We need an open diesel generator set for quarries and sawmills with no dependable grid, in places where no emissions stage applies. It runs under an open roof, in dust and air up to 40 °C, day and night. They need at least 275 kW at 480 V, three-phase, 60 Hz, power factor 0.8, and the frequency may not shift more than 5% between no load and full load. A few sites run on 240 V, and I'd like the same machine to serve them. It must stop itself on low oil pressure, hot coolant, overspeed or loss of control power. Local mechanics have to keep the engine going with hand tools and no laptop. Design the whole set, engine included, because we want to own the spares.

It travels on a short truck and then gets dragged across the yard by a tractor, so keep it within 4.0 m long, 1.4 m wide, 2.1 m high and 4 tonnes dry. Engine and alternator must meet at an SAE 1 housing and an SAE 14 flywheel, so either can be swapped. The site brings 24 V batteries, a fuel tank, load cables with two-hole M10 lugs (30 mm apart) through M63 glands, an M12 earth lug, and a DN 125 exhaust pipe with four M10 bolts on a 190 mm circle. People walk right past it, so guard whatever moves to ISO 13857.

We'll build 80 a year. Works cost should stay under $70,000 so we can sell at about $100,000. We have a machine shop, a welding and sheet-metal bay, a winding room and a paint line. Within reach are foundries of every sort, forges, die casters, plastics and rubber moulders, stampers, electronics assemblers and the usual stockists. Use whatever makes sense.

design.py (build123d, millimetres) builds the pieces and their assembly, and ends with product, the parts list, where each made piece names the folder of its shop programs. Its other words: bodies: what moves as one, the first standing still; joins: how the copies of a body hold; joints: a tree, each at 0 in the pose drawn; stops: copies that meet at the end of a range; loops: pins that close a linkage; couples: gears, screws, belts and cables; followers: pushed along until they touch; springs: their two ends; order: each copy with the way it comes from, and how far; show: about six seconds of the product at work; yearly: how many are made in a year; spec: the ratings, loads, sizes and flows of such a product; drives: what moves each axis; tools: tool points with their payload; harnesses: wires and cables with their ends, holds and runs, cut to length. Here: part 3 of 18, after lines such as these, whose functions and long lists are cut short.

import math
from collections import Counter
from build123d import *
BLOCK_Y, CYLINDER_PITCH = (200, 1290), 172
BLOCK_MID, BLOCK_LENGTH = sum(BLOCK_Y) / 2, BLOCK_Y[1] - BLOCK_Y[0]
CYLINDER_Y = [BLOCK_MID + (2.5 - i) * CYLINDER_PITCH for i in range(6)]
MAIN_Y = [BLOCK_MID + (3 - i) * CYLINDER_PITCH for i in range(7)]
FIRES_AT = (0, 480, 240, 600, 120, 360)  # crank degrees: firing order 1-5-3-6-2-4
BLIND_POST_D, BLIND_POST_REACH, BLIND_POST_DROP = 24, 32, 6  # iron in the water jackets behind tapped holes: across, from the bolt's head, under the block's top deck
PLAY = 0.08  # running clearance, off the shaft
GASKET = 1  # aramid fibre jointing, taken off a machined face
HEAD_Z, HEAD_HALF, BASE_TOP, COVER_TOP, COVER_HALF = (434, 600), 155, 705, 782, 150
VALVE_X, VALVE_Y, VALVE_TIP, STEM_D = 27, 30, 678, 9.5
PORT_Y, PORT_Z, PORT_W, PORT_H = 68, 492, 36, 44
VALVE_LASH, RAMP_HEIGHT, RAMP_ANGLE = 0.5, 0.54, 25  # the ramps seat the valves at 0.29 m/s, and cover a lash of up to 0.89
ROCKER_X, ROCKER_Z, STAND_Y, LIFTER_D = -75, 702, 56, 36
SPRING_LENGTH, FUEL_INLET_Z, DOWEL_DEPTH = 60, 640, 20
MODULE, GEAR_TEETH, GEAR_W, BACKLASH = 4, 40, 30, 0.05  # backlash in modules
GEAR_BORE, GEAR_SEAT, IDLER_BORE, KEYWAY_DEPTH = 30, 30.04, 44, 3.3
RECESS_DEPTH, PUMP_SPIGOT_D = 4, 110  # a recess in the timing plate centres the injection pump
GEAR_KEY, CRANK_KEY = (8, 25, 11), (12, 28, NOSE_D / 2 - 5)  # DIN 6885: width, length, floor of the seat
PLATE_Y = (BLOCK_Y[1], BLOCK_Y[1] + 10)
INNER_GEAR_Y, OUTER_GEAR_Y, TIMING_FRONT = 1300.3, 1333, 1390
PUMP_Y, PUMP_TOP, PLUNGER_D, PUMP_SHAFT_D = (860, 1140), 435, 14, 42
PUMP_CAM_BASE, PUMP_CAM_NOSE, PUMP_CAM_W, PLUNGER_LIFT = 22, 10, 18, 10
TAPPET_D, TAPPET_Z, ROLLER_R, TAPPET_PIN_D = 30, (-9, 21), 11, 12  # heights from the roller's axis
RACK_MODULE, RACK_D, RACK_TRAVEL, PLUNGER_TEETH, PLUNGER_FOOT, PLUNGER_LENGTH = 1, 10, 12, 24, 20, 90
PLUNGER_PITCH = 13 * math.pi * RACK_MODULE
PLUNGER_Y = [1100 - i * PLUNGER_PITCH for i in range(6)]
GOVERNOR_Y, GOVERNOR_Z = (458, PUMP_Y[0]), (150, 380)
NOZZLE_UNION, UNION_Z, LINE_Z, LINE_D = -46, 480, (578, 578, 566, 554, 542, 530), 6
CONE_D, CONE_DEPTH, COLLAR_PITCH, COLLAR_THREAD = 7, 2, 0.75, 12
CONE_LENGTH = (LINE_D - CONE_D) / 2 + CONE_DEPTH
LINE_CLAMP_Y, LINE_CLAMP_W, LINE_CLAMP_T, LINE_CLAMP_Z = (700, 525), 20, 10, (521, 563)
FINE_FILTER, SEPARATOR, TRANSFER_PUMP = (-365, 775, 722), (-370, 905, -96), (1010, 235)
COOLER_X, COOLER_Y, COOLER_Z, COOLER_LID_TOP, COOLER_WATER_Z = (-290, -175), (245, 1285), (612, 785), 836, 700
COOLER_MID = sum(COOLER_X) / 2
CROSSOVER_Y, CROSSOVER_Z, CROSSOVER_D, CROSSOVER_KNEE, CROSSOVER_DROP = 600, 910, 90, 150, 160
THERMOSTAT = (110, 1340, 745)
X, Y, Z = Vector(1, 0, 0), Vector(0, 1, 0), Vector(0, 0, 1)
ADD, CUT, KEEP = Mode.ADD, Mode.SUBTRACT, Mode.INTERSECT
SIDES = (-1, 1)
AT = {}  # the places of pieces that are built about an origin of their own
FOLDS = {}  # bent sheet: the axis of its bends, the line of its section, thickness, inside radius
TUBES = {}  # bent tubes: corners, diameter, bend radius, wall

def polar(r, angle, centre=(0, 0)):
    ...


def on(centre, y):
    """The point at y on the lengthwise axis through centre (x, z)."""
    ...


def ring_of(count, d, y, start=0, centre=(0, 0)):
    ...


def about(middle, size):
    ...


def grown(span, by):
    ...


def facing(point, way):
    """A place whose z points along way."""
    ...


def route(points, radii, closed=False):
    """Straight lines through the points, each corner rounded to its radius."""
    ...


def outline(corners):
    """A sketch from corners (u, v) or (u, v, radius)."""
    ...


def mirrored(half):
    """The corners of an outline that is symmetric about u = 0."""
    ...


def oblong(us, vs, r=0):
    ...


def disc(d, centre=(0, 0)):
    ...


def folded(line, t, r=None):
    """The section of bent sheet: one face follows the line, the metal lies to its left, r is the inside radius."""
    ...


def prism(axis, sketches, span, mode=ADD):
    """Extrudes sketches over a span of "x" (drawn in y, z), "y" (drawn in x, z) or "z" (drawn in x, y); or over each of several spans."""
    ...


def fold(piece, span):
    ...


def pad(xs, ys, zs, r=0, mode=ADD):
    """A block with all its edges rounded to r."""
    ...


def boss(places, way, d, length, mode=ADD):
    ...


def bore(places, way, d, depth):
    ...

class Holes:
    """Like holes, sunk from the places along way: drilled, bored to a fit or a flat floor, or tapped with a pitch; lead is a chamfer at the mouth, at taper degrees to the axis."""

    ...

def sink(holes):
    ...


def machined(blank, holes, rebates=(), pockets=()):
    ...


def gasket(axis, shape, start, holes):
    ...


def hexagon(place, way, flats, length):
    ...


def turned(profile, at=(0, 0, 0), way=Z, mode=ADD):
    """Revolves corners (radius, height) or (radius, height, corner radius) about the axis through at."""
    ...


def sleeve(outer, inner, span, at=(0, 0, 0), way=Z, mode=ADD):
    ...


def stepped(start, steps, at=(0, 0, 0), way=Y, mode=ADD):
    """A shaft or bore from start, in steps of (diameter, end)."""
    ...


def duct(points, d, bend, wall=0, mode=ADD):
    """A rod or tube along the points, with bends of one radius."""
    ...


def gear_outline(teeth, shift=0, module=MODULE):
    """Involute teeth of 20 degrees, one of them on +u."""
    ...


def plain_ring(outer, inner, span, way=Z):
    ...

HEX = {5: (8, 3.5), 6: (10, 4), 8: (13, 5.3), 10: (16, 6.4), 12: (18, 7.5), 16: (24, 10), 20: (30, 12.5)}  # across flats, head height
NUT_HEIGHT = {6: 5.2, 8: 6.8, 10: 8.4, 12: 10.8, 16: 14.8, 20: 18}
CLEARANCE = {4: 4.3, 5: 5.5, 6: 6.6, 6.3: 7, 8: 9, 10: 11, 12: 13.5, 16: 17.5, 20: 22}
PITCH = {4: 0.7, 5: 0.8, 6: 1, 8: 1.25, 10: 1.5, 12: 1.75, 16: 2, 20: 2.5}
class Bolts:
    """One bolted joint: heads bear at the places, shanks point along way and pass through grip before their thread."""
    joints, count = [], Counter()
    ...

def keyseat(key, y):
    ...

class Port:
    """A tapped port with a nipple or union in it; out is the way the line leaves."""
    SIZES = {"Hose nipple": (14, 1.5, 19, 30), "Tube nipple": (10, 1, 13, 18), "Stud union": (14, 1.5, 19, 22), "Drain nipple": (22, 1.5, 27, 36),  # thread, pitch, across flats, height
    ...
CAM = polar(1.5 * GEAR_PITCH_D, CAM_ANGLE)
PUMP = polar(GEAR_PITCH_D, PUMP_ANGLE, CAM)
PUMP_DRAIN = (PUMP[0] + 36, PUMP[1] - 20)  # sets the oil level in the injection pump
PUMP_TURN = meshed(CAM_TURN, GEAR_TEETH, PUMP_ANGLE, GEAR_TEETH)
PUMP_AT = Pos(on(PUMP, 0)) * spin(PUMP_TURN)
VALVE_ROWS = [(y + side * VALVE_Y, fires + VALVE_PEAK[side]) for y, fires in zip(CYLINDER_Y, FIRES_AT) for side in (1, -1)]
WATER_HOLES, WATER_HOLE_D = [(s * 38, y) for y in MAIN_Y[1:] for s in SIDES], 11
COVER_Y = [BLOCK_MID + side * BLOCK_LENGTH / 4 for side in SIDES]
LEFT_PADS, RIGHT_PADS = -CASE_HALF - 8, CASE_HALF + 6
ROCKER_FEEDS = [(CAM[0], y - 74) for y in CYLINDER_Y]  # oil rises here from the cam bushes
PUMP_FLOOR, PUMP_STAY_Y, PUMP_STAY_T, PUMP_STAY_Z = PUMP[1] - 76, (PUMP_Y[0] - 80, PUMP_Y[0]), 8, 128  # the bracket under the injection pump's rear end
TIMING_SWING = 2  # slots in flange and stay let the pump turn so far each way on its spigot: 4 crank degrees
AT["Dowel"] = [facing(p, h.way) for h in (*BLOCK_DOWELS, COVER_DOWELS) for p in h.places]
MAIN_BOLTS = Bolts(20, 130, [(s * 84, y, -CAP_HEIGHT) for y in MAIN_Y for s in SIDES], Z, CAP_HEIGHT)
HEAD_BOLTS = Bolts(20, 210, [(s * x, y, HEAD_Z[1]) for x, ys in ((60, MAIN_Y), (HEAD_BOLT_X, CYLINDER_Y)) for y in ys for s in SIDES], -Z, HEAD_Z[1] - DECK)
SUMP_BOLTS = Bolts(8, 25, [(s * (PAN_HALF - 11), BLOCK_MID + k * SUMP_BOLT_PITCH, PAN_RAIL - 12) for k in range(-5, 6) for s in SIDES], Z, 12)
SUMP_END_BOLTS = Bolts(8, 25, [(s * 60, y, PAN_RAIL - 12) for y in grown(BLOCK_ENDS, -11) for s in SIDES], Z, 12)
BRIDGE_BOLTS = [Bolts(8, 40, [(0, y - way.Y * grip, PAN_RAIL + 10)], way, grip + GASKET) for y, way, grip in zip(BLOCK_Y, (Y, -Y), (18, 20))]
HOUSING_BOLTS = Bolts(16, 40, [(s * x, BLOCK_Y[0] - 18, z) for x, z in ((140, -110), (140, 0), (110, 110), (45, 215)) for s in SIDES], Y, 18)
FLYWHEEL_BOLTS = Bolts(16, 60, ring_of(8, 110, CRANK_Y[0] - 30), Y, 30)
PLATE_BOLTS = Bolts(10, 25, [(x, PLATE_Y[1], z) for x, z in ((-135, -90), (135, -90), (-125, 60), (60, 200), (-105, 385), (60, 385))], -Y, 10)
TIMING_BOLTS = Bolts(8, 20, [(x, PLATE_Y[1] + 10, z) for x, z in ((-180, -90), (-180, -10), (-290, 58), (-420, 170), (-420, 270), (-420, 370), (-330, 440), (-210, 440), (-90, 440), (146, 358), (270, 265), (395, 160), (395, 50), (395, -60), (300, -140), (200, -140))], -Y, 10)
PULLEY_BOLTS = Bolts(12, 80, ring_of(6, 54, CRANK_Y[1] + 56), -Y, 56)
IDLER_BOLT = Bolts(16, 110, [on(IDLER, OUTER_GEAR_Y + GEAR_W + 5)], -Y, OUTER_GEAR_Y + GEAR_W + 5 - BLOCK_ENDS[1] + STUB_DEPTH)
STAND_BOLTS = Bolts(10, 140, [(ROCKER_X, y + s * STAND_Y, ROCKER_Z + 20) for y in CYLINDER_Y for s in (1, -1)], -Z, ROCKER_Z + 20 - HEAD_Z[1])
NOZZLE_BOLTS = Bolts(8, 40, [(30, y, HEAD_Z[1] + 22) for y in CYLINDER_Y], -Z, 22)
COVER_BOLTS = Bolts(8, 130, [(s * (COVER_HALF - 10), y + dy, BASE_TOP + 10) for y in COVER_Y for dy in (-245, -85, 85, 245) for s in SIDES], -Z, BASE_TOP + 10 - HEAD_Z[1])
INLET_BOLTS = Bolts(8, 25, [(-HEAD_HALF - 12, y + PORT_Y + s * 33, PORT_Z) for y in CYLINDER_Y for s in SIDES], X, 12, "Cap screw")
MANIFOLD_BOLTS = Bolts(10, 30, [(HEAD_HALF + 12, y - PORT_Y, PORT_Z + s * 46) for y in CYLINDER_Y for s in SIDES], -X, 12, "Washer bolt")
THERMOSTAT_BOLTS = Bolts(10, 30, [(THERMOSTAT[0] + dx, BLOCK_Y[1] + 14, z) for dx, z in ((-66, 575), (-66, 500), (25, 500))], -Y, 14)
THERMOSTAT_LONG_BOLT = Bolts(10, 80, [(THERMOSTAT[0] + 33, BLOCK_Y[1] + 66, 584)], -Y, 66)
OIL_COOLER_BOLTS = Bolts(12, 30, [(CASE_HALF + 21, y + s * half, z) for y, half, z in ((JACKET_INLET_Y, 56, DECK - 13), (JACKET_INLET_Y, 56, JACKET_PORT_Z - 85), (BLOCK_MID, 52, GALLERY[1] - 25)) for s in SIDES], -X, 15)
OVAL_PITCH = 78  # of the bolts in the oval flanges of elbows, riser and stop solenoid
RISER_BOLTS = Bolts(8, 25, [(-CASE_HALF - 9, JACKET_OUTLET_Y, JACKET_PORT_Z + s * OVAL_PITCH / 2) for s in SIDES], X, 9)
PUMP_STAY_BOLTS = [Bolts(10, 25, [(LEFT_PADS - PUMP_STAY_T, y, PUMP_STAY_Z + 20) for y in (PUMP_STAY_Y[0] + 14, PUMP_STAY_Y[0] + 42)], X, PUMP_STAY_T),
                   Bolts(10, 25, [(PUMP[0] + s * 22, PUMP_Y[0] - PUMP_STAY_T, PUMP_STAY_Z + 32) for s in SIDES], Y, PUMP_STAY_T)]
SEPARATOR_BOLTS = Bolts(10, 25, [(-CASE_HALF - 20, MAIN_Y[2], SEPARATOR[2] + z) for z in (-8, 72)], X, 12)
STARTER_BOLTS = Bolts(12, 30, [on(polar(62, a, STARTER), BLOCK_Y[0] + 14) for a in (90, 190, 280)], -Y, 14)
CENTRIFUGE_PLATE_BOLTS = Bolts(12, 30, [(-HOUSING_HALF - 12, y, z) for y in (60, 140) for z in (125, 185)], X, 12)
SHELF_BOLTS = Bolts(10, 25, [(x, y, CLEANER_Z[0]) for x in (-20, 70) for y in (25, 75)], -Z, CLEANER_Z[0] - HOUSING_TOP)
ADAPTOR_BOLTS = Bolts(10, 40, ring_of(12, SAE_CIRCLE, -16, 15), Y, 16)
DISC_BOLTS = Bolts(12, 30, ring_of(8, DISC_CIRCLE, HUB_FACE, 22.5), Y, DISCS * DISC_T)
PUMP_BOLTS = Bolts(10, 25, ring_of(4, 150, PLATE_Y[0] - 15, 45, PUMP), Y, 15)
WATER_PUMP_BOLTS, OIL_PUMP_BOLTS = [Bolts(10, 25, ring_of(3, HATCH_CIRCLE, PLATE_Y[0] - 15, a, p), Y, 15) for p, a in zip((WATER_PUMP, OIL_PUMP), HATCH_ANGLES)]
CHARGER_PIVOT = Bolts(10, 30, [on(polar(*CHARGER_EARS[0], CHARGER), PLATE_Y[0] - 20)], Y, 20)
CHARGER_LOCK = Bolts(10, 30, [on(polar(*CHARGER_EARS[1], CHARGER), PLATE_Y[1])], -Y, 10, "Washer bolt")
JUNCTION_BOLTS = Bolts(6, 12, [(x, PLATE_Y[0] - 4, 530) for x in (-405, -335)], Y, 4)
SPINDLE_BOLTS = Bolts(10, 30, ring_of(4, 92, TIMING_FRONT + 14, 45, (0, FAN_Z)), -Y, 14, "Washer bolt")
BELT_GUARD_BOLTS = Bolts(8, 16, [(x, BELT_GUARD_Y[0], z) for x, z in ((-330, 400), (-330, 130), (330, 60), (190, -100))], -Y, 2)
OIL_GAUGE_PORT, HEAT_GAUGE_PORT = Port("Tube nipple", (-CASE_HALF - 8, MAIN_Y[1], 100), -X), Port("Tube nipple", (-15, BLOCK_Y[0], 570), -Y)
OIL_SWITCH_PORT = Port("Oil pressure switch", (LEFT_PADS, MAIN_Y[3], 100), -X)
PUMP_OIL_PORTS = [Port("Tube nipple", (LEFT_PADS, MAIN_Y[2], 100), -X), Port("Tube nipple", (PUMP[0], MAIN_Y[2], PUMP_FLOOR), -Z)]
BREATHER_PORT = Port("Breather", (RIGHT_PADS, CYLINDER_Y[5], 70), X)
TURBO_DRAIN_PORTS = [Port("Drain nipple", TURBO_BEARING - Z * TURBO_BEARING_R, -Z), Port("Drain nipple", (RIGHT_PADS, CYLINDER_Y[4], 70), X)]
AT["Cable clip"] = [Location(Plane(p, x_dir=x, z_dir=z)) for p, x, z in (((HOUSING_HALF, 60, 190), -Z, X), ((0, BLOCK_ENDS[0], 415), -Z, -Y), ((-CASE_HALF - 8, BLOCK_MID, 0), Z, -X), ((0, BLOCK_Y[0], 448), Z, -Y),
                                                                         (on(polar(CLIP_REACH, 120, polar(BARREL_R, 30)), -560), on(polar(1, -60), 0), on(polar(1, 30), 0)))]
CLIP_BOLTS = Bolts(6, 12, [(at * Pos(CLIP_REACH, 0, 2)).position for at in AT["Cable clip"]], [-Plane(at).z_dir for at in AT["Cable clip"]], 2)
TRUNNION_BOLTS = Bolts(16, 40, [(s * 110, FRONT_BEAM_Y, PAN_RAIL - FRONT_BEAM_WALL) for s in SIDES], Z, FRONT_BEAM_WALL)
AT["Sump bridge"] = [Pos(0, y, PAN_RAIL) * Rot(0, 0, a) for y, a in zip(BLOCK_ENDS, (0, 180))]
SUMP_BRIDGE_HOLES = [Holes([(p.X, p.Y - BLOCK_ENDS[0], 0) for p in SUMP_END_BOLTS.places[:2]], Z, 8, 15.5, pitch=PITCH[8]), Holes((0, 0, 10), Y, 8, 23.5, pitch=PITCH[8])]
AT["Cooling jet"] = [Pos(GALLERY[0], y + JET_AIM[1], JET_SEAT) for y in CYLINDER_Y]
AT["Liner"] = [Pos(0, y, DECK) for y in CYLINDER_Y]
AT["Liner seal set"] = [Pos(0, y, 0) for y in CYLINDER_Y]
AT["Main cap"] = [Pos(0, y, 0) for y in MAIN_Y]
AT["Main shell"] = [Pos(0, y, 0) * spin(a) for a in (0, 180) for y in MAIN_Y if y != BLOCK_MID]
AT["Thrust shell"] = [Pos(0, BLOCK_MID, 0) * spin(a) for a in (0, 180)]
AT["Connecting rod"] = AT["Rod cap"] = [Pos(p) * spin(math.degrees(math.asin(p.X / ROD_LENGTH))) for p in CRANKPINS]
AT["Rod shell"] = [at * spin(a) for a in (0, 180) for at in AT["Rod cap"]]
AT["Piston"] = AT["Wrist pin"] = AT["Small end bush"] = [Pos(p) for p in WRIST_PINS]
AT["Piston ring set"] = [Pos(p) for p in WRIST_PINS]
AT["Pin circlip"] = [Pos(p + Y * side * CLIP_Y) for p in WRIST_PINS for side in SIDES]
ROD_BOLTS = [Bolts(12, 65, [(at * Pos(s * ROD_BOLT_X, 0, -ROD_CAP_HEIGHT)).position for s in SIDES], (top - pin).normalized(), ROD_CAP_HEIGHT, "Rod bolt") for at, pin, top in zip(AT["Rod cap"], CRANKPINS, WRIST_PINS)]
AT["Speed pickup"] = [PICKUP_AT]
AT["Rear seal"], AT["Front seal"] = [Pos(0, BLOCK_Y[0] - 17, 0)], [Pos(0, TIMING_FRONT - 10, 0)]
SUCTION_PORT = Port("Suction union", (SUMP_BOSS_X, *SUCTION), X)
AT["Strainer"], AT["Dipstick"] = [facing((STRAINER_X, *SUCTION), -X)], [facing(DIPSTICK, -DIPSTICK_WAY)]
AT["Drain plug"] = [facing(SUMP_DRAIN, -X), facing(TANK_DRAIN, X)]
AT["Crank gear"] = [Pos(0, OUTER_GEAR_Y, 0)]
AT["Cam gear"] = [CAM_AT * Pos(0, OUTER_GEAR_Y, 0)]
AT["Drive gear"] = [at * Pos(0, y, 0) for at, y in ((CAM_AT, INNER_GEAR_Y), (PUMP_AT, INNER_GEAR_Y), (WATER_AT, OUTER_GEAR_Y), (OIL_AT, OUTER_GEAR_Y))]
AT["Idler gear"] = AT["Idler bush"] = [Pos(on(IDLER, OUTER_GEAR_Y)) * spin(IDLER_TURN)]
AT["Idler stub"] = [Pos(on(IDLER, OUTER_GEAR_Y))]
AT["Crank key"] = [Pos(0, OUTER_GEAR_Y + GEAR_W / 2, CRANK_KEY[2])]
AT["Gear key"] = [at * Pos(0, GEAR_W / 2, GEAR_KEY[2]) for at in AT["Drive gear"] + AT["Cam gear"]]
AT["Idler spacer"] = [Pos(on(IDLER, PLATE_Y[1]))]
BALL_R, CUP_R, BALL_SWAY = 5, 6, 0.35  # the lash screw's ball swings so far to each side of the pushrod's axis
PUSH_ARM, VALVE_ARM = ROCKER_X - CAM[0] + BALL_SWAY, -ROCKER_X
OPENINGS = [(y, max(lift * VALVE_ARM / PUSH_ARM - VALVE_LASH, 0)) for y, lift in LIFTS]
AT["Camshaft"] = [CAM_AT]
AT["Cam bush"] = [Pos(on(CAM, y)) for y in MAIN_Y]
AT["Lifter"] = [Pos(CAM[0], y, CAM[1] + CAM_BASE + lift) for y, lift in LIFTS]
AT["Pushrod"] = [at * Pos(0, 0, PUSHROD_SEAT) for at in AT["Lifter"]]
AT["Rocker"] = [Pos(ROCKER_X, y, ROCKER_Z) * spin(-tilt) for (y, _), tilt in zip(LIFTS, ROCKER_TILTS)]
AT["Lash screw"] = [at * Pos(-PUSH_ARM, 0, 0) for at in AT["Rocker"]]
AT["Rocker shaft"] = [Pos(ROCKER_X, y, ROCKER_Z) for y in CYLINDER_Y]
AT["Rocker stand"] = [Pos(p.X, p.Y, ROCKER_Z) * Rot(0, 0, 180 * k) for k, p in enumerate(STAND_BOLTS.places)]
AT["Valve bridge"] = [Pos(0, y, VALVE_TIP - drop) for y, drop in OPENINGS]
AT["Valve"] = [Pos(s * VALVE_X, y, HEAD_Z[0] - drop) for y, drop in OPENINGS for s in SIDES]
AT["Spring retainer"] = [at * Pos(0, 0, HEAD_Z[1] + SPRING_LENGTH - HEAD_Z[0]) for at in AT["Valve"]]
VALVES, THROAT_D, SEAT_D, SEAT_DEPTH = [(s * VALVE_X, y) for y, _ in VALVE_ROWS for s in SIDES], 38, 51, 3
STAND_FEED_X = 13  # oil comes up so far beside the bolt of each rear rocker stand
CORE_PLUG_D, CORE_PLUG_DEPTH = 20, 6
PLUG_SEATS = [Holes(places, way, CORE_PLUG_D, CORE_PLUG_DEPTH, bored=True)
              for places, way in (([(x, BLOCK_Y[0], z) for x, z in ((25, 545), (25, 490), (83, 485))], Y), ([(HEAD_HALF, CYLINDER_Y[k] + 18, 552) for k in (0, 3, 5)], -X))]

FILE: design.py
CORE_HOLES = [Holes(h.places, h.way, 14, 28, bored=True) for h in PLUG_SEATS]  # they open into the water jacket
AT["Core plug"] = [facing(p, h.way) for h in PLUG_SEATS for p in h.places]
FIRE_DECK, LOWER_JACKET, NOZZLE_SEAT = 14, 15, 38
INSERT_D, INSERT_Z, INSERT_SHRINK = 48, (2.5, 9), 0.08  # valve seat inserts; heights from the fire face


def head_casting():
    low, top = HEAD_Z

    def ports(wall):
        w = PORT_W / 2 + wall
        port = folded([(VALVE_X, VALVE_Y + w), (4 - VALVE_X + wall / 5, VALVE_Y + w), (wall / 5 - 106, PORT_Y + w), (-HEAD_HALF, PORT_Y + w)], 2 * w, 20 - wall)
        return [Pos(0, y) * Rot(0, 0, a) * port for y in CYLINDER_Y for a in (0, 180)]

    def blind_post(bolt, way):  # keeps a tapped hole in the side wall out of the water
        centre = bolt + way * BLIND_POST_REACH
        return disc(BLIND_POST_D, (centre.X, centre.Y))

    with BuildPart() as head:
        prism("z", oblong(about(0, 2 * HEAD_HALF), BLOCK_Y, 10), HEAD_Z)
        # water jacket round and above the ports, with posts round guides, nozzles and bolts
        posts = [disc(23, p) for p in VALVES] + [oblong((-114, ROCKER_X), (y - 74, y - 46)) for y in CYLINDER_Y] + [disc(30, (0, y)) + oblong((0, 30), about(y, 14)) for y in CYLINDER_Y] + [disc(20, (0, y)) for y, _ in VALVE_ROWS]
        posts += [disc(d, (p.X, p.Y)) for joint, d in ((HEAD_BOLTS, 36), (NOZZLE_BOLTS, 18), (STAND_BOLTS, 20)) for p in joint.places]
        manifold_posts = [blind_post(p, -X) for p in MANIFOLD_BOLTS.places[::2]]
        posts += [blind_post(p, way) for joint in EYE_BOLTS for p, way in zip(joint.places, joint.ways)] + [blind_post(THERMOSTAT_BOLTS.places[0], -Y)] + manifold_posts
        jacket, roof = oblong((-104, 131), grown(BLOCK_Y, -23), 12), PORT_Z + PORT_H / 2 + 8
        prism("z", jacket - posts, (roof, top - 12), CUT)
        # under the ports the water sweeps the fire deck, passes between the seats and round the nozzle, and rises beside it
        bosses = [disc(36, (p.X, p.Y)) for p in HEAD_BOLTS.places] + [disc(THROAT_D + 10, p) for p in VALVES] + [disc(19, (0, y)) for y in CYLINDER_Y] + manifold_posts
        prism("z", jacket - bosses, (low + FIRE_DECK, low + FIRE_DECK + LOWER_JACKET), CUT)
        prism("z", [oblong(about(s * 45, 54), about(y, 8), 3) for y in CYLINDER_Y for s in SIDES], (low + FIRE_DECK + LOWER_JACKET, roof), CUT)
        wells = oblong((-102, 129), grown(BLOCK_Y, -25)) - ports(8) - [oblong(about(0, 108), about(y, 114), 25) for y in CYLINDER_Y] - [disc(39, (p.X, p.Y)) for p in HEAD_BOLTS.places]
        wells -= [oblong((-114, -94), (y - 78, y - 52)) for y in CYLINDER_Y]
        rooms, slot_top = [f for f in wells.faces() if f.area > 400], low + FIRE_DECK + LOWER_JACKET
        prism("z", [f for f in rooms if f.center().Y > CYLINDER_Y[5]], (slot_top, roof), CUT)
        # the rearmost wells have a floor, so that the last two feeds sweep the sixth cylinder; a bleed hole drains them and washes the sensors
        prism("z", [f for f in rooms if f.center().Y < CYLINDER_Y[5]], (slot_top + 8, roof), CUT)
        bore((0, MAIN_Y[6] + 10, slot_top), Z, 12, 8)
        prism("z", [oblong((-141, -117), about(y, 98), 8) for y in CYLINDER_Y], (roof, top), CUT)  # oil drains down past the pushrods
        prism("z", ports(0), about(PORT_Z, PORT_H), CUT)  # inlet ports to the left, exhaust ports to the right
    return head.part


def head_holes():
    low, top = HEAD_Z
    seats, feeds = [(x, y, low) for x, y in VALVES], [Vector(x, y, low) for x, y in ROCKER_FEEDS]
    rise = Vector(ROCKER_X - STAND_FEED_X, CYLINDER_Y[0] - STAND_Y, top) - feeds[0]
    return [
        Holes(seats, Z, THROAT_D, PORT_Z + PORT_H / 2 - low, bored=True), Holes(seats, Z, INSERT_D, INSERT_Z[1], bored=True),
        Holes([(x, y, top) for x, y in VALVES], -Z, STEM_D, top - PORT_Z - 10, bored=True),
        Holes([(0, y, top) for y in CYLINDER_Y], -Z, 17.2, top - low - NOZZLE_SEAT, bored=True), Holes([(0, y, low) for y in CYLINDER_Y], Z, 9.5, NOZZLE_SEAT + 2),  # nozzles
        Holes([(CAM[0], y, top) for y, _ in VALVE_ROWS], -Z, 18, top - low),
        Holes([(0, y, top) for y, _ in VALVE_ROWS], -Z, 10 - 0.04, DOWEL_DEPTH, bored=True),
        Holes([(x, y, low) for x, y in WATER_HOLES], Z, WATER_HOLE_D, FIRE_DECK + 8, bored=True), Holes((THERMOSTAT[0], BLOCK_Y[1], HEAD_OUTLET_Z), -Y, 44, 40, bored=True),
        Holes([p - rise.normalized() * 2 for p in feeds], rise, 5, rise.length + 4),
        *CORE_HOLES, *PLUG_SEATS, *HEAT_GAUGE_PORT.holes(26), *COOLANT_SWITCH_PORT.holes(26), *HEAD_BOLTS.cleared(),
        *[h for joint in (STAND_BOLTS, NOZZLE_BOLTS, COVER_BOLTS, INLET_BOLTS, MANIFOLD_BOLTS, THERMOSTAT_BOLTS, THERMOSTAT_LONG_BOLT, CLIP_BOLTS, *EYE_BOLTS) for h in joint.tapped()],
    ]


def make_cylinder_head():  # the valve guides are cut in the iron
    return machined(head_casting(), head_holes())


def make_seat_insert_set():  # they go in chilled
    (low, top), r, throat = INSERT_Z, (INSERT_D + INSERT_SHRINK) / 2, THROAT_D / 2
    with BuildPart() as inserts:
        for x, y in VALVES:
            turned([(SEAT_D / 2 - low, low), (r, low), (r, top - 0.5), (r - 0.5, top), (throat, top), (throat, SEAT_D / 2 - throat)], (x, y, HEAD_Z[0]))
    return inserts.part


def make_core_plug():
    r, depth = CORE_PLUG_D / 2, CORE_PLUG_DEPTH
    with BuildPart() as plug:
        turned([(r - 1, 0), (r + 0.02, 0), (r + 0.02, depth, 1.5), (0, depth), (0, depth - 1), (r - 1, depth - 1)])
    return plug.part


AT["Lifting eye"] = [Pos(95, BLOCK_Y[0], 570), Pos(-85, BLOCK_Y[1], 570) * Rot(0, 0, 180)]
EYE_BOLTS = [Bolts(12, 30, [(at * Pos(x, -12, 0)).position for x in (-5, 38)], way, 12) for at, way in zip(AT["Lifting eye"], (Y, -Y))]


def make_lifting_eye():
    with BuildPart() as eye:
        prism("y", outline([(-55, -20, 8), (60, -20, 8), (60, 160, 35), (-15, 150, 35), (-100, 45, 10), (-55, 25, 10)]) - disc(40, (20, 110)), (-12, 0))
        EYE_BOLTS[0].clear(AT["Lifting eye"][0])
    return eye.part


COLLET_GROOVE_D, COLLET_GROOVE = 7.5, about(HEAD_Z[1] + SPRING_LENGTH - HEAD_Z[0] + 2, 10)
VALVE_FACE, VALVE_NECK = [(SEAT_D / 2 - SEAT_DEPTH, SEAT_DEPTH), (THROAT_D / 2, (SEAT_D - THROAT_D) / 2)], (11, 10)  # neck: height, radius


def make_valve():  # 45 degree seat
    stem, (low, high), tip = (STEM_D - PLAY) / 2, COLLET_GROOVE, VALVE_TIP - HEAD_Z[0]
    with BuildPart() as valve:
        turned([(0, 0), (VALVE_FACE[0][0], 0), *VALVE_FACE, (stem, *VALVE_NECK), (stem, tip), (0, tip)])
        sleeve(STEM_D, COLLET_GROOVE_D, (low, high), mode=CUT)
    return valve.part


def make_spring_retainer():
    with BuildPart() as retainer:
        turned([(COLLET_GROOVE_D / 2, -3), (11.5, -3), (11.5, 0), (16, 0), (16, 3), (11, 7), (COLLET_GROOVE_D / 2, 7)])
        pad(about(0, COLLET_GROOVE_D), (-17, 0), (-3, 7), mode=CUT)
    return retainer.part


BRIDGE_Z = (-44, ROCKER_Z - 12 - VALVE_LASH - VALVE_TIP)
BRIDGE_HOLES = [Holes((0, 0, BRIDGE_Z[0]), Z, 10.03, 42, bored=True), Holes([(s * VALVE_X, 0, -6) for s in SIDES], Z, 10, 6, bored=True)]


def bridge_casting():
    with BuildPart() as bridge:
        prism("z", oblong(about(0, 2 * VALVE_X + 18), (-9, 9), 9), (-6, BRIDGE_Z[1]))
        boss((0, 0, 0), -Z, 17, -BRIDGE_Z[0])
    return bridge.part


def make_valve_bridge():
    return machined(bridge_casting(), BRIDGE_HOLES)


ROCKER_W, ROCKER_BORE, STAND_SPAN, ROCKER_SHAFT_END = 31.6, 25, (-10, 12), 8.5  # the stand and the shaft's end, from the stand's bolt
ROCKER_HOLES = [Holes((0, ROCKER_W / 2, 0), -Y, ROCKER_BORE, ROCKER_W, bored=True), Holes((-PUSH_ARM, 0, 26), -Z, 10, 18, pitch=PITCH[10])]

def rocker_casting():
    with BuildPart() as rocker:
        prism("y", outline([(0, -12), (14, -12), (VALVE_ARM, -4), (VALVE_ARM, 8), (0, 19)]) + (disc(24, (VALVE_ARM, 0)) & oblong((0, 2 * VALVE_ARM), (-12, 8))), (-4.5, 4.5))
        prism("y", outline([(-PUSH_ARM, 10), (-28, 10, 4), (-14, -8), (0, -8), (0, 24), (-PUSH_ARM, 24)]), (-9, 9))
        prism("y", disc(40), about(0, ROCKER_W))
        boss((-PUSH_ARM, 0, 8), Z, 28, 18)
    return rocker.part


def make_rocker():
    return machined(rocker_casting(), ROCKER_HOLES)


def make_lash_screw():  # as set, in one with its lock nut
    with BuildPart() as screw:
        Sphere(BALL_R)
        stepped(0, [(7, 8), (10, 38)], way=Z)
        hexagon((0, 0, 26), Z, HEX[10][0], NUT_HEIGHT[10])
    return screw.part


SHAFT_HALF, SHAFT_COLLAR, SHAFT_BORE = STAND_Y + ROCKER_SHAFT_END, VALVE_Y - 16, 12
SHAFT_HOLES = [Holes([(0, s * STAND_Y, -13) for s in SIDES], Z, CLEARANCE[10], 26), Holes([(0, s * VALVE_Y, -13) for s in SIDES], Z, 3, 10)]


def make_rocker_shaft():  # hollow, with an oil hole under each rocker
    with BuildPart() as shaft:
        stepped(-SHAFT_HALF, [(ROCKER_BORE - 0.05, -SHAFT_COLLAR), (32, SHAFT_COLLAR), (ROCKER_BORE - 0.05, SHAFT_HALF)])
        chamfer([shaft.edges().sort_by(Axis.Y)[k] for k in (0, -1)], 0.8)
        bore((0, -SHAFT_HALF, 0), Y, SHAFT_BORE, 2 * SHAFT_HALF)
        sink(SHAFT_HOLES)
    return shaft.part


STAND_HALF, STAND_CHANNEL, CHANNEL_DEPTH = 20, oblong(about(0, 2 * STAND_FEED_X + 7), (-3.5, 3.5), 3.5), 3
STAND_SEAT = Holes((0, STAND_SPAN[0], 0), Y, ROCKER_BORE, ROCKER_SHAFT_END + 0.1 - STAND_SPAN[0], bored=True)


def make_rocker_stand():  # it shuts the shaft's end; oil crosses under its foot and rises round the bolt
    foot = HEAD_Z[1] - ROCKER_Z
    with BuildPart() as stand:
        pad((-STAND_HALF, STAND_HALF), STAND_SPAN, (foot, STAND_HALF))
        prism("z", STAND_CHANNEL, (foot, foot + CHANNEL_DEPTH), CUT)
        sink([STAND_SEAT])
        STAND_BOLTS.clear(AT["Rocker stand"][0])
    return stand.part


BASE_Z = grown((HEAD_Z[1], BASE_TOP), -GASKET)


def base_wall():
    wall = oblong(about(0, 2 * COVER_HALF), grown(BLOCK_Y, -1), 30) - oblong(about(0, 2 * COVER_HALF - 16), grown(BLOCK_Y, -9), 22)
    return wall + [disc(19, (p.X, p.Y)) for p in COVER_BOLTS.places]


def rocker_base_casting(stock=0):
    with BuildPart() as base:
        prism("z", base_wall(), grown(BASE_Z, stock))
        pad(about(0, 2 * COVER_HALF - 8), about(BLOCK_MID, 30), (BASE_TOP - 12, BASE_Z[1] + stock))
    return base.part


def rocker_base_holes():
    return [Holes([(-COVER_HALF, y, FUEL_INLET_Z) for y in CYLINDER_Y], X, 22, 10), *COVER_BOLTS.cleared()]


def make_rocker_base():
    return machined(rocker_base_casting(), rocker_base_holes())


def make_base_gasket():
    return gasket("z", base_wall(), HEAD_Z[1], COVER_BOLTS.cleared())


AT["Valve cover"] = AT["Cover gasket"] = [Pos(0, y, BASE_TOP) for y in COVER_Y]


def valve_cover_casting():
    length, high = BLOCK_LENGTH / 2 - 2, COVER_TOP - BASE_TOP
    bolts = [(p.X, p.Y - COVER_Y[0]) for p in COVER_BOLTS.places[:8]]

    def crown(wall):
        """High over the rockers, falling toward the exhaust side."""
        with BuildPart() as shape:
            prism("y", outline([(wall - COVER_HALF, -30), (COVER_HALF - wall, -30), (COVER_HALF - wall, 28 - wall), (-20, high - wall, 120), (wall - COVER_HALF, high - wall)]), about(0, length - 2 * wall))
            sharp = [e for e in shape.edges() if e.center().Z > -29 and not (e.length > length / 2 + 60 and abs(e.center().X) < 100)]
            fillet(sharp, 28 - wall)
        return shape.part

    with BuildPart() as cover:
        add(crown(0))
        prism("z", oblong(about(0, 2 * COVER_HALF), about(0, length), 28), (0, 10))
        add(crown(6).cut(*[Solid.make_cylinder(16, 2 * high, Plane((x, y, -high))) for x, y in bolts]), mode=CUT)
        pad(about(0, 400), about(0, 600), (-40, 0), mode=CUT)
        prism("z", [disc(22, p) for p in bolts], (10, high), CUT)
    return cover.part


def make_valve_cover():
    return machined(valve_cover_casting(), COVER_BOLTS.cleared(AT["Valve cover"][0]))


def make_cover_gasket():
    holes, span = COVER_BOLTS.cleared(AT["Valve cover"][0]), about(0, BLOCK_LENGTH / 2 - 2)
    rim = oblong(about(0, 2 * COVER_HALF), span, 28) - oblong(about(0, 2 * COVER_HALF - 16), grown(span, -8), 20)
    return gasket("z", rim + [disc(19, (p.X, p.Y)) for p in holes[0].places[:8]], -GASKET, holes)


OPEN_VALVES = [k for k in range(24) if OPENINGS[k // 2][1] > 1]
SPRING_SEATS = [Pos(at.position.X, at.position.Y, HEAD_Z[1]) for at in AT["Valve"]]
AT["Valve spring"] = [at for k, at in enumerate(SPRING_SEATS) if k not in OPEN_VALVES]
AT["Valve spring at full lift"] = [SPRING_SEATS[k] for k in OPEN_VALVES]


# ======================================================================== Fuel system

PUMP_SIDE, GOVERNOR_SIDE, BARREL_FOOT, BARREL_TOP, FUEL_GALLERY_Z = PUMP[0] - 55, PUMP[0] - 75, 378, 417.5, 406.5
BARREL_COLLAR = 21.5  # its shoulder seals below the fuel gallery


def fuel_line(k):
    """From its delivery valve along the pump, in between the inlet runners, up behind the aftercooler and through the rocker base."""
    x, start, y, z, riser = PUMP[0], PLUNGER_Y[k], CYLINDER_Y[k], LINE_Z[k], -HEAD_HALF - 13
    return [(x, start, UNION_Z - CONE_DEPTH), (x, start, z), (x, y, z), (riser, y, z), (riser, y, FUEL_INLET_Z), (NOZZLE_UNION + CONE_DEPTH, y, FUEL_INLET_Z)], LINE_D, 14, 2


# Each cam leads by the time that its line takes, at 1,400 m/s and 900 rpm, so that all six nozzles open at the same crank angle
LINE_LAGS = [route(points, [bend] * len(points)).length / 1400e3 * 900 * 6 for points, _, bend, _ in map(fuel_line, range(6))]
PLUNGER_ANGLES = [60 - fires / 2 + lag - (LINE_LAGS[0] + LINE_LAGS[3]) / 2 for fires, lag in zip(FIRES_AT, LINE_LAGS)]  # of the cams' noses: the ports shut 19 to 23 crank degrees before top centre
PUMP_NOSE_REACH = PUMP_CAM_BASE + PLUNGER_LIFT - PUMP_CAM_NOSE
PUMP_FLANK = math.degrees(math.acos((PUMP_CAM_BASE - PUMP_CAM_NOSE) / PUMP_NOSE_REACH))


def pump_cam():
    """A tangent cam with its nose on +u. It moves the plunger at 1 to 1.9 m/s, so that rated fuel goes in within 23 crank degrees."""
    nose = [polar(PUMP_CAM_NOSE, a, (PUMP_NOSE_REACH, 0)) for a in (-PUMP_FLANK, 0, PUMP_FLANK)]
    base = [polar(PUMP_CAM_BASE, a) for a in (PUMP_FLANK, 180, -PUMP_FLANK)]
    return Face(Wire([Edge.make_three_point_arc(*nose), Edge.make_line(nose[2], base[0]), Edge.make_three_point_arc(*base), Edge.make_line(base[2], nose[0])]))


def roller_height(nose):
    """How high a tappet's roller stands over the camshaft when the cam's nose points that way."""
    off, rest = abs((nose + 90) % 360 - 180), PUMP_CAM_BASE + ROLLER_R
    run = math.radians(max(PUMP_FLANK - off, 0))
    if rest * math.tan(run) < polar(PUMP_NOSE_REACH, PUMP_FLANK)[1]:
        return rest / math.cos(run)
    up, aside = polar(PUMP_NOSE_REACH, off)
    return up + math.sqrt((PUMP_CAM_NOSE + ROLLER_R) ** 2 - aside ** 2)


PLUNGER_LIFTS = [roller_height(a) - PUMP_CAM_BASE - ROLLER_R for a in PLUNGER_ANGLES]
AT["Roller tappet"] = [Pos(PUMP[0], y, PUMP[1] + roller_height(a)) for y, a in zip(PLUNGER_Y, PLUNGER_ANGLES)]
PLUNGER_FEET = [at.position.Z + TAPPET_Z[1] for at in AT["Roller tappet"]]
TAPPET_GUIDE_Z = (PUMP[1] + 34, PUMP[1] + 60)
TAPPET_PINS = Holes([(PUMP_SIDE, y - PLUNGER_PITCH / 2, sum(TAPPET_GUIDE_Z) / 2) for y in PLUNGER_Y[::2]], X, TAPPET_PIN_D - 0.04, 74, bored=True)  # each keeps two tappets from turning
BARREL_PINS = Holes([(PUMP[0] + 55, y, BARREL_FOOT + 7) for y in PLUNGER_Y], -X, 8, 42, bored=True)
AT["Tappet pin"] = [facing(p + X * 2, X) for p in TAPPET_PINS.places]
AT["Barrel pin"] = [Pos(PUMP[0], p.Y, p.Z) for p in BARREL_PINS.places]
SPEED_LEVER = Vector(GOVERNOR_SIDE - 10, 600, 255)
RACK, RACK_Y, LIMITER_Y = (PUMP[0] + RACK_MODULE * (PLUNGER_TEETH / 2 - 1) + RACK_D / 2, PUMP[1] + 69.5), (831, 1132), 660
LINK_Z = PUMP[1] + 32
LINK_RISE = RACK[1] - LINK_Z
SLEEVE_ARM, STOP_ARM, SPRING_ARM, SPEED_ARM, LEVER_HALF, LEVER_X = 22.5, 40, 50, 65, 8, (-4, 16)
FULCRUM = on(PUMP, 700) - Z * SLEEVE_ARM
RACK_ARM = math.hypot(LINK_Z - FULCRUM.Z, RACK_TRAVEL / 2)
LEVER_TILT = math.asin(RACK_TRAVEL / 2 / RACK_ARM)
WEIGHT_R, WEIGHT_Y, WEIGHT_W, TOE_ARM, TOE_R = 26, 790.5, 32, 15, 3.5
CARRIER_Y, CARRIER_W, CARRIER_BORE, PILOT_D, PILOT_END = (783, 800, 830), 45, 20, 12, 740
STOP_SOLENOID, SOLENOID_BACK = (PUMP[0] + 10, FULCRUM.Z - STOP_ARM), 380
GOVERNOR_BOLTS = Bolts(8, 25, [(PUMP[0] + s * 65, PUMP_Y[0] + 12, z) for s in SIDES for z in (205, 360)], -Y, 12)
GOVERNOR_COVER_BOLTS = Bolts(8, 25, [(PUMP[0] + s * 62, GOVERNOR_Y[0] - 10, z) for s in SIDES for z in grown(GOVERNOR_Z, -14)], Y, 10)
PUMP_COVER_BOLTS = Bolts(6, 12, [(PUMP_SIDE - 4, y, z) for y in (895, 1000, 1105) for z in (292, 362)], X, 4)
TRANSFER_BOLTS = Bolts(8, 25, [(PUMP_SIDE - 10, *polar(s * 42, 45, TRANSFER_PUMP)) for s in SIDES], X, 10)
SOLENOID_BOLTS = Bolts(8, 16, ring_of(2, OVAL_PITCH, GOVERNOR_Y[0] - 17, 0, STOP_SOLENOID), Y, 7)  # under the oil level: they go in with thread sealant
FILTER_HEAD_BOLTS = Bolts(10, 25, [(COOLER_X[0] - 26, FINE_FILTER[1] + s * 48, FINE_FILTER[2] + 38) for s in SIDES], X, 12)

PORT_REACH = 44
SEPARATOR_PORTS = [Port("Hose nipple", Vector(SEPARATOR) + Vector(0, s * PORT_REACH, 38), Y * s) for s in SIDES]
TRANSFER_PORTS = [Port(piece, Vector(PUMP_SIDE - 50, *TRANSFER_PUMP) + Vector(0, -PORT_REACH, z), -Y) for piece, z in (("Hose nipple", -5), ("Stud union", 25))]
FILTER_PORTS = [Port("Stud union", Vector(FINE_FILTER) + Vector(0, s * PORT_REACH, 42), Y * s) for s in SIDES]
GALLERY_PORT = Port("Stud union", (PUMP[0] - 18, PUMP_Y[0], FUEL_GALLERY_Z), -Y)
FUEL_GAUGE_PORT = Port("Tube nipple", Vector(FINE_FILTER) + Z * 62, Z)
BOOST_PORTS = [Port("Stud union", (COOLER_MID - 52, CROSSOVER_Y - 20, 890), -X), Port("Stud union", (RACK[0], LIMITER_Y, GOVERNOR_Z[1] + 12), Z)]
RETURN_PORT = Port("Overflow valve", (GALLERY_PORT.at.X, PUMP_Y[1], FUEL_GALLERY_Z), Y)  # takes the hose back to the site's tank
PUMP_FACE, SPIGOT_FACE, PUMP_JOURNAL, GOVERNOR_ENDS = PLATE_Y[0] - GASKET, PLATE_Y[0] + RECESS_DEPTH, 65, grown(GOVERNOR_Y, -GASKET)


def governor_flange():
    return oblong(about(PUMP[0], 150), (190, GOVERNOR_Z[1]), 12)


def pump_window():
    return oblong(grown(PUMP_Y, -25), (323, 354), 10)


def timing_slots(joint):
    """Arcs about the pump's axis, one for each bolt."""
    axis = on(PUMP, 0)
    arcs = [[axis + (p - axis).rotate(Axis.Y, a) for a in (-TIMING_SWING, 0, TIMING_SWING)] for p in joint.places]
    return [Face(Wire([Edge.make_three_point_arc(*[(p.X, p.Z) for p in arc])]).offset_2d(CLEARANCE[joint.d] / 2)) for arc in arcs]


def pump_housing_casting(stock=0):
    x, z = PUMP
    with BuildPart() as housing:
        turned([(0, PUMP_Y[1] - 10), (56, PUMP_Y[1] - 10), (56, 1165), (70, 1165), (70, 1185), (60, 1185), (62, PLATE_Y[0] - 15), (88, PLATE_Y[0] - 15), (88, PUMP_FACE), (0, PUMP_FACE)], on(PUMP, 0), Y)
        boss(on(PUMP, PUMP_FACE), Y, PUMP_SPIGOT_D - 0.04 + 2 * stock, RECESS_DEPTH + 0.5)
        boss(on(RACK, PUMP_Y[1]), Y, 28, 22)
        prism("y", Pos(x, 0) * outline(mirrored([(55, PUMP_FLOOR, 12), (55, 408, 8), (34, PUMP_TOP, 6)])), PUMP_Y)
        prism("y", governor_flange() + oblong(about(x, 76), (PUMP_STAY_Z + 16, z), 12), (PUMP_Y[0], PUMP_Y[0] + 12))
        for room in ((z - 62, TAPPET_GUIDE_Z[0]), (TAPPET_GUIDE_Z[1], BARREL_FOOT)):
            pad((x - 38, x + 43), grown(PUMP_Y, -19), room, 6, CUT)
        prism("x", pump_window(), (PUMP_SIDE, x), CUT)
        bore(on(PUMP, PUMP_Y[1] + 10), Y, 96, PLATE_Y[0] - PUMP_Y[1] - 60)
    return housing.part


def pump_housing_holes():
    barrels, length = [(PUMP[0], y, PUMP_TOP) for y in PLUNGER_Y], PLATE_Y[0] + RECESS_DEPTH - PUMP_Y[0]
    return [Holes(on(PUMP, PUMP_Y[0]), Y, PUMP_JOURNAL, length, bored=True), Holes(on(PUMP_DRAIN, PUMP_Y[0]), Y, 10, length), Holes(on(RACK, PUMP_Y[0]), Y, RACK_D, PUMP_Y[1] - PUMP_Y[0] + 12, bored=True),
            Holes(barrels, -Z, 36, 20.5, pitch=1.5), Holes(barrels, -Z, TAPPET_D, PUMP_TOP - TAPPET_GUIDE_Z[0] + 6, bored=True), Holes(barrels, -Z, 34.5, PUMP_TOP - BARREL_TOP + BARREL_COLLAR, bored=True),
            TAPPET_PINS, BARREL_PINS, *PUMP_STAY_BOLTS[1].tapped(),
            *GALLERY_PORT.holes(PUMP_Y[1] - PUMP_Y[0] - 20), *RETURN_PORT.holes(25), PUMP_OIL_PORTS[1].through(14), Holes((PUMP_SIDE, *TRANSFER_PUMP), X, 30, 21, bored=True),
            *GOVERNOR_BOLTS.cleared(), *PUMP_COVER_BOLTS.tapped(), *TRANSFER_BOLTS.tapped()]


def make_pump_housing():
    casting, slots = pump_housing_casting(), timing_slots(PUMP_BOLTS)
    with BuildPart() as housing:
        add(casting)
        prism("y", slots, (PLATE_Y[0] - PUMP_BOLTS.grip, PLATE_Y[0]), CUT)
        sink(pump_housing_holes())
    return housing.part


FOLDS["Pump stay"] = "z", [(LEFT_PADS, PUMP_STAY_Y[0]), (LEFT_PADS, PUMP_STAY_Y[1]), (PUMP[0] - 44, PUMP_STAY_Y[1])], PUMP_STAY_T, PUMP_STAY_T


def make_pump_stay():  # carries pump and governor close to their centre of mass
    slots = timing_slots(PUMP_STAY_BOLTS[1])
    with BuildPart() as stay:
        fold("Pump stay", (PUMP_STAY_Z, PUMP_STAY_Z + 52))
        PUMP_STAY_BOLTS[0].clear()
        prism("y", slots, PUMP_STAY_Y, CUT)
    return stay.part


def make_pump_flange_gasket():
    return gasket("y", disc(176, PUMP) - disc(PUMP_SPIGOT_D + 0.5, PUMP), PUMP_FACE, PUMP_BOLTS.cleared())


def make_pump_side_gasket():
    return gasket("x", pump_cover_outline() - pump_window(), PUMP_SIDE - GASKET, PUMP_COVER_BOLTS.cleared())


def pump_cover_outline():
    return oblong(grown(PUMP_Y, -18), (281, 373), 10)


def make_pump_side_cover():
    with BuildPart() as cover:
        prism("x", pump_cover_outline(), (PUMP_SIDE - 4, PUMP_SIDE - GASKET))
        PUMP_COVER_BOLTS.clear()
    return cover.part


AT["Pump camshaft"] = [PUMP_AT]


PUMP_SHAFT_STEPS = [(PILOT_D - 0.05, CARRIER_Y[1]), (CARRIER_BORE - 0.01, CARRIER_Y[2]), (25, PUMP_Y[0] + 0.1), (PUMP_JOURNAL - PLAY, PUMP_Y[0] + 19), (PUMP_SHAFT_D, PUMP_Y[1] - 19), (PUMP_JOURNAL - PLAY, PUMP_Y[1] + 10),
                    (PUMP_SHAFT_D, PLATE_Y[0] - 50), (PUMP_JOURNAL - PLAY, PLATE_Y[0] + RECESS_DEPTH - 0.1), (40, INNER_GEAR_Y), (GEAR_SEAT, INNER_GEAR_Y + GEAR_W)]
CARRIER_PIN = Holes((0, sum(CARRIER_Y[1:]) / 2, CARRIER_W / 2), -Z, 5, CARRIER_W, bored=True)


def make_pump_camshaft():  # at 600 bar it bends 0.08 mm and bears 75 MPa
    with BuildPart() as shaft:
        stepped(PILOT_END, PUMP_SHAFT_STEPS)
        for y, a in zip(PLUNGER_Y, PLUNGER_ANGLES):
            prism("y", Rot(0, 0, a - PUMP_TURN) * pump_cam(), about(y, PUMP_CAM_W))
        keyseat(GEAR_KEY, INNER_GEAR_Y + GEAR_W / 2)
        sink([CARRIER_PIN])
    return shaft.part


AT["Plunger"] = [Pos(PUMP[0], y, z) * Rot(0, 0, -2 * 360 / PLUNGER_TEETH) for y, z in zip(PLUNGER_Y, PLUNGER_FEET)]
AT["Pump barrel"] = AT["Delivery valve"] = [Pos(PUMP[0], y, BARREL_TOP) for y in PLUNGER_Y]
# Each spring stands on a seat that rests on its tappet's cup. The plunger's foot hangs under the seat with end play, so that the rack turns it free of the spring
FOOT_PLAY, TAPPET_CUP_D, TAPPET_CROWN_R, SPRING_SEAT_SPIGOT, SPRING_SEAT_T = 0.1, 26.4, 100, 1.5, 2
SPRING_SEAT_RISE = PLUNGER_FOOT + FOOT_PLAY + SPRING_SEAT_SPIGOT
AT["Plunger spring seat"] = [Pos(PUMP[0], y, z + SPRING_SEAT_RISE) for y, z in zip(PLUNGER_Y, PLUNGER_FEET)]
PLUNGER_SPRINGS = {"Plunger spring at part lift": (0, 3), "Plunger spring": (1, 2, 4, 5)}
AT.update({name: [AT["Plunger spring seat"][k] * Pos(0, 0, SPRING_SEAT_T) for k in pair] for name, pair in PLUNGER_SPRINGS.items()})


# From stop to full rack a plunger sweeps 0 to 515 mm3. Rated load takes 272 at the nozzle, and 175 more to compress the fuel in barrel and line to 500 bar and to bend the shaft
SCROLL_Z, SCROLL_W, SCROLL_SLOPE, SCROLL_FLOOR = PLUNGER_LENGTH - 8.1, 6, 28, -4.5
SPILL_HOLES = [Holes((0, 0, PLUNGER_LENGTH), -Z, 3, 10), Holes((SCROLL_FLOOR, 0, SCROLL_Z), X, 2, -SCROLL_FLOOR)]


def make_plunger():  # the rack turns its toothed foot; delivery ends when the slanting groove meets the barrel's port
    with BuildPart() as plunger:
        prism("z", gear_outline(PLUNGER_TEETH, module=RACK_MODULE), (0, PLUNGER_FOOT))
        stepped(PLUNGER_FOOT, [(PLUNGER_D - 0.03, PLUNGER_LENGTH)], way=Z)
        prism("x", Pos(0, SCROLL_Z) * Rot(0, 0, -SCROLL_SLOPE) * oblong((-10, 10), about(0, SCROLL_W)), (-PLUNGER_D, SCROLL_FLOOR), CUT)
        sink(SPILL_HOLES)
    return plunger.part


def make_plunger_spring_seat():
    with BuildPart() as seat:
        stepped(-SPRING_SEAT_SPIGOT, [(TAPPET_CUP_D - 0.1, 0), (TAPPET_D - 1.5, SPRING_SEAT_T), (18.6, SPRING_SEAT_T + 3)], way=Z)
        bore((0, 0, -SPRING_SEAT_SPIGOT), Z, PLUNGER_D + 0.5, PLUNGER_FOOT)
    return seat.part


def make_plunger_spring(name):
    return plain_ring(25, 19, (0, BARREL_FOOT - AT[name][0].position.Z))


BARREL_PORT = Holes((-18, 0, FUEL_GALLERY_Z - BARREL_TOP), X, 3, 13)
BARREL_SLOT_W, BARREL_SLOT_FLOOR, BARREL_SLOT_END = 4, 12, BARREL_FOOT - BARREL_TOP + 10


def make_pump_barrel():  # its slot slides over the pin that sets its angle; the plunger rises to 1 mm under its top
    foot = BARREL_FOOT - BARREL_TOP
    with BuildPart() as barrel:
        stepped(foot, [(TAPPET_D - 0.05, -BARREL_COLLAR), (34.3, 0)], way=Z)
        bore((0, 0, 0), -Z, PLUNGER_D, -foot)
        prism("x", oblong(about(0, BARREL_SLOT_W), (foot - 5, BARREL_SLOT_END + BARREL_SLOT_W / 2), BARREL_SLOT_W / 2), (BARREL_SLOT_FLOOR, TAPPET_D), CUT)
        sink([BARREL_PORT])
    return barrel.part


def make_barrel_pin():  # on the test bench its eccentric tip turns the barrel up to 5 degrees each way, to even out the cylinders
    tip, shoulder, end = BARREL_SLOT_FLOOR + 0.3, TAPPET_D / 2 + 0.5, BARREL_PINS.places[0].X - PUMP[0]
    with BuildPart() as pin:
        boss((shoulder, 0, 0), X, BARREL_PINS.d + 0.02, end - shoulder)
        boss((tip, 0, 1.2), X, BARREL_SLOT_W - 0.03, shoulder - tip)
        hexagon((end, 0, 0), X, *HEX[6])
    return pin.part


def make_roller_tappet():  # its cup is open toward the rack; the plunger turns on a crowned pad, whose grade sets the port's closing. In one with its roller and needles
    floor = TAPPET_Z[1] - 1
    crown = Pos(0, 0, TAPPET_Z[1] - TAPPET_CROWN_R) * Solid.make_sphere(TAPPET_CROWN_R) & Solid.make_cylinder(5, 2, Plane.XY.offset(floor))
    with BuildPart() as tappet:
        prism("z", disc(TAPPET_D - 0.05) & oblong(about(0, TAPPET_D + 2), about(0, PLUNGER_PITCH - TAPPET_PIN_D - 0.15)), (TAPPET_Z[0], TAPPET_Z[1] + SPRING_SEAT_RISE))
        prism("z", disc(TAPPET_CUP_D) + oblong((RACK[0] - PUMP[0] - RACK_D / 2 - 1, TAPPET_D), about(0, TAPPET_D)), (floor, floor + TAPPET_D), CUT)
        add(crown)
        pad(about(0, TAPPET_D), about(0, PUMP_CAM_W + 2), (TAPPET_Z[0], 4), mode=CUT)
        prism("y", disc(2 * ROLLER_R), about(0, PUMP_CAM_W))
    return tappet.part


def cone_seat(mouth, out):
    turned([(0, 0), (CONE_D / 2, 0), (0, -CONE_D / 2)], mouth, out, CUT)


def make_delivery_valve():
    with BuildPart() as valve:
        stepped(0, [(36, 19.5), (22, 47.5), (14, UNION_Z - BARREL_TOP)], way=Z)
        hexagon((0, 0, 19.5), Z, 27, 16)
        cone_seat((0, 0, UNION_Z - BARREL_TOP), Z)
        bore((0, 0, 0), Z, 2, UNION_Z - BARREL_TOP)
    return valve.part


AT["Nozzle"] = [Pos(0, y, 0) for y in CYLINDER_Y]


def make_nozzle():  # in one with its copper sealing washer
    with BuildPart() as nozzle:
        stepped(HEAD_Z[0] - 1, [(9, HEAD_Z[0] + NOZZLE_SEAT), (15, HEAD_Z[0] + NOZZLE_SEAT + 1.5), (17, HEAD_Z[1] + 1), (22, FUEL_INLET_Z + 14)], way=Z)
        prism("z", oblong((-12, 79), (-12, 12), 9), (HEAD_Z[1] + 1, HEAD_Z[1] + NOZZLE_BOLTS.grip))
        pad((71, 77), (-7, 7), (HEAD_Z[1], HEAD_Z[1] + 1))  # the flange rocks on this heel, so that its bolt presses the nozzle onto its seat with 9.5 kN
        boss((0, 0, FUEL_INLET_Z), -X, 14, -NOZZLE_UNION)
        cone_seat((NOZZLE_UNION, 0, FUEL_INLET_Z), -X)
        bore((0, 0, FUEL_INLET_Z), -X, 2, -NOZZLE_UNION)
        bore((0, 0, FUEL_INLET_Z + 2), -Z, 3, FUEL_INLET_Z)
        NOZZLE_BOLTS.clear(AT["Nozzle"][0])
    return nozzle.part


TUBES.update({f"Fuel line {n}": fuel_line(k) for k, n in enumerate(("one", "two", "three", "four", "five", "six"))})


def coned_tube(points, d, bend, wall):
    with BuildPart() as tube:
        duct(points, d, bend, wall)
        for end, inward in ((points[0], points[1]), (points[-1], points[-2])):
            turned([(d / 2 - CONE_LENGTH, 0), (d, 0), (d, CONE_LENGTH + d / 2)], end, Vector(inward) - Vector(end), CUT)
    return tube.part


def make_fuel_line_one():
    return coned_tube(*TUBES["Fuel line one"])


def make_fuel_line_two():
    return coned_tube(*TUBES["Fuel line two"])


def make_fuel_line_three():
    return coned_tube(*TUBES["Fuel line three"])

def make_fuel_line_four():
    return coned_tube(*TUBES["Fuel line four"])


def make_fuel_line_five():
    return coned_tube(*TUBES["Fuel line five"])


def make_fuel_line_six():
    return coned_tube(*TUBES["Fuel line six"])


AT["Union nut"] = [Pos(PUMP[0], y, UNION_Z) for y in PLUNGER_Y] + [facing((NOZZLE_UNION, y, FUEL_INLET_Z), -X) for y in CYLINDER_Y]
AT["Line grommet"] = [facing((-COVER_HALF, y, FUEL_INLET_Z), X) for y in CYLINDER_Y]


def make_union_nut(tube=LINE_D, shoulder=1):  # in one with the collar or cutting ring that it turns on
    with BuildPart() as nut:
        hexagon((0, 0, -11), Z, 17, 19)
        stepped(-11, [(14, shoulder), (tube, 8)], way=Z, mode=CUT)
    return nut.part


LINE_LUG_X = PUMP[0] + LINE_D / 2
AT["Line clamp"] = [Pos(LINE_LUG_X, y, 0) for y in LINE_CLAMP_Y]
LINE_CLAMP_BOLTS = Bolts(5, 25, [(LINE_LUG_X - LINE_CLAMP_T, y, sum(LINE_Z[4:]) / 2) for y in LINE_CLAMP_Y], X, LINE_CLAMP_T)


def make_line_clamp():  # holds the three long injection lines to a lug under the aftercooler
    with BuildPart() as clamp:
        prism("y", oblong((-LINE_CLAMP_T, 0), LINE_CLAMP_Z, 1) - [oblong((-LINE_D, LINE_D), about(z, LINE_D), LINE_D / 2) for z in LINE_Z[3:]], about(0, LINE_CLAMP_W))
        LINE_CLAMP_BOLTS.clear(AT["Line clamp"][0])
    return clamp.part
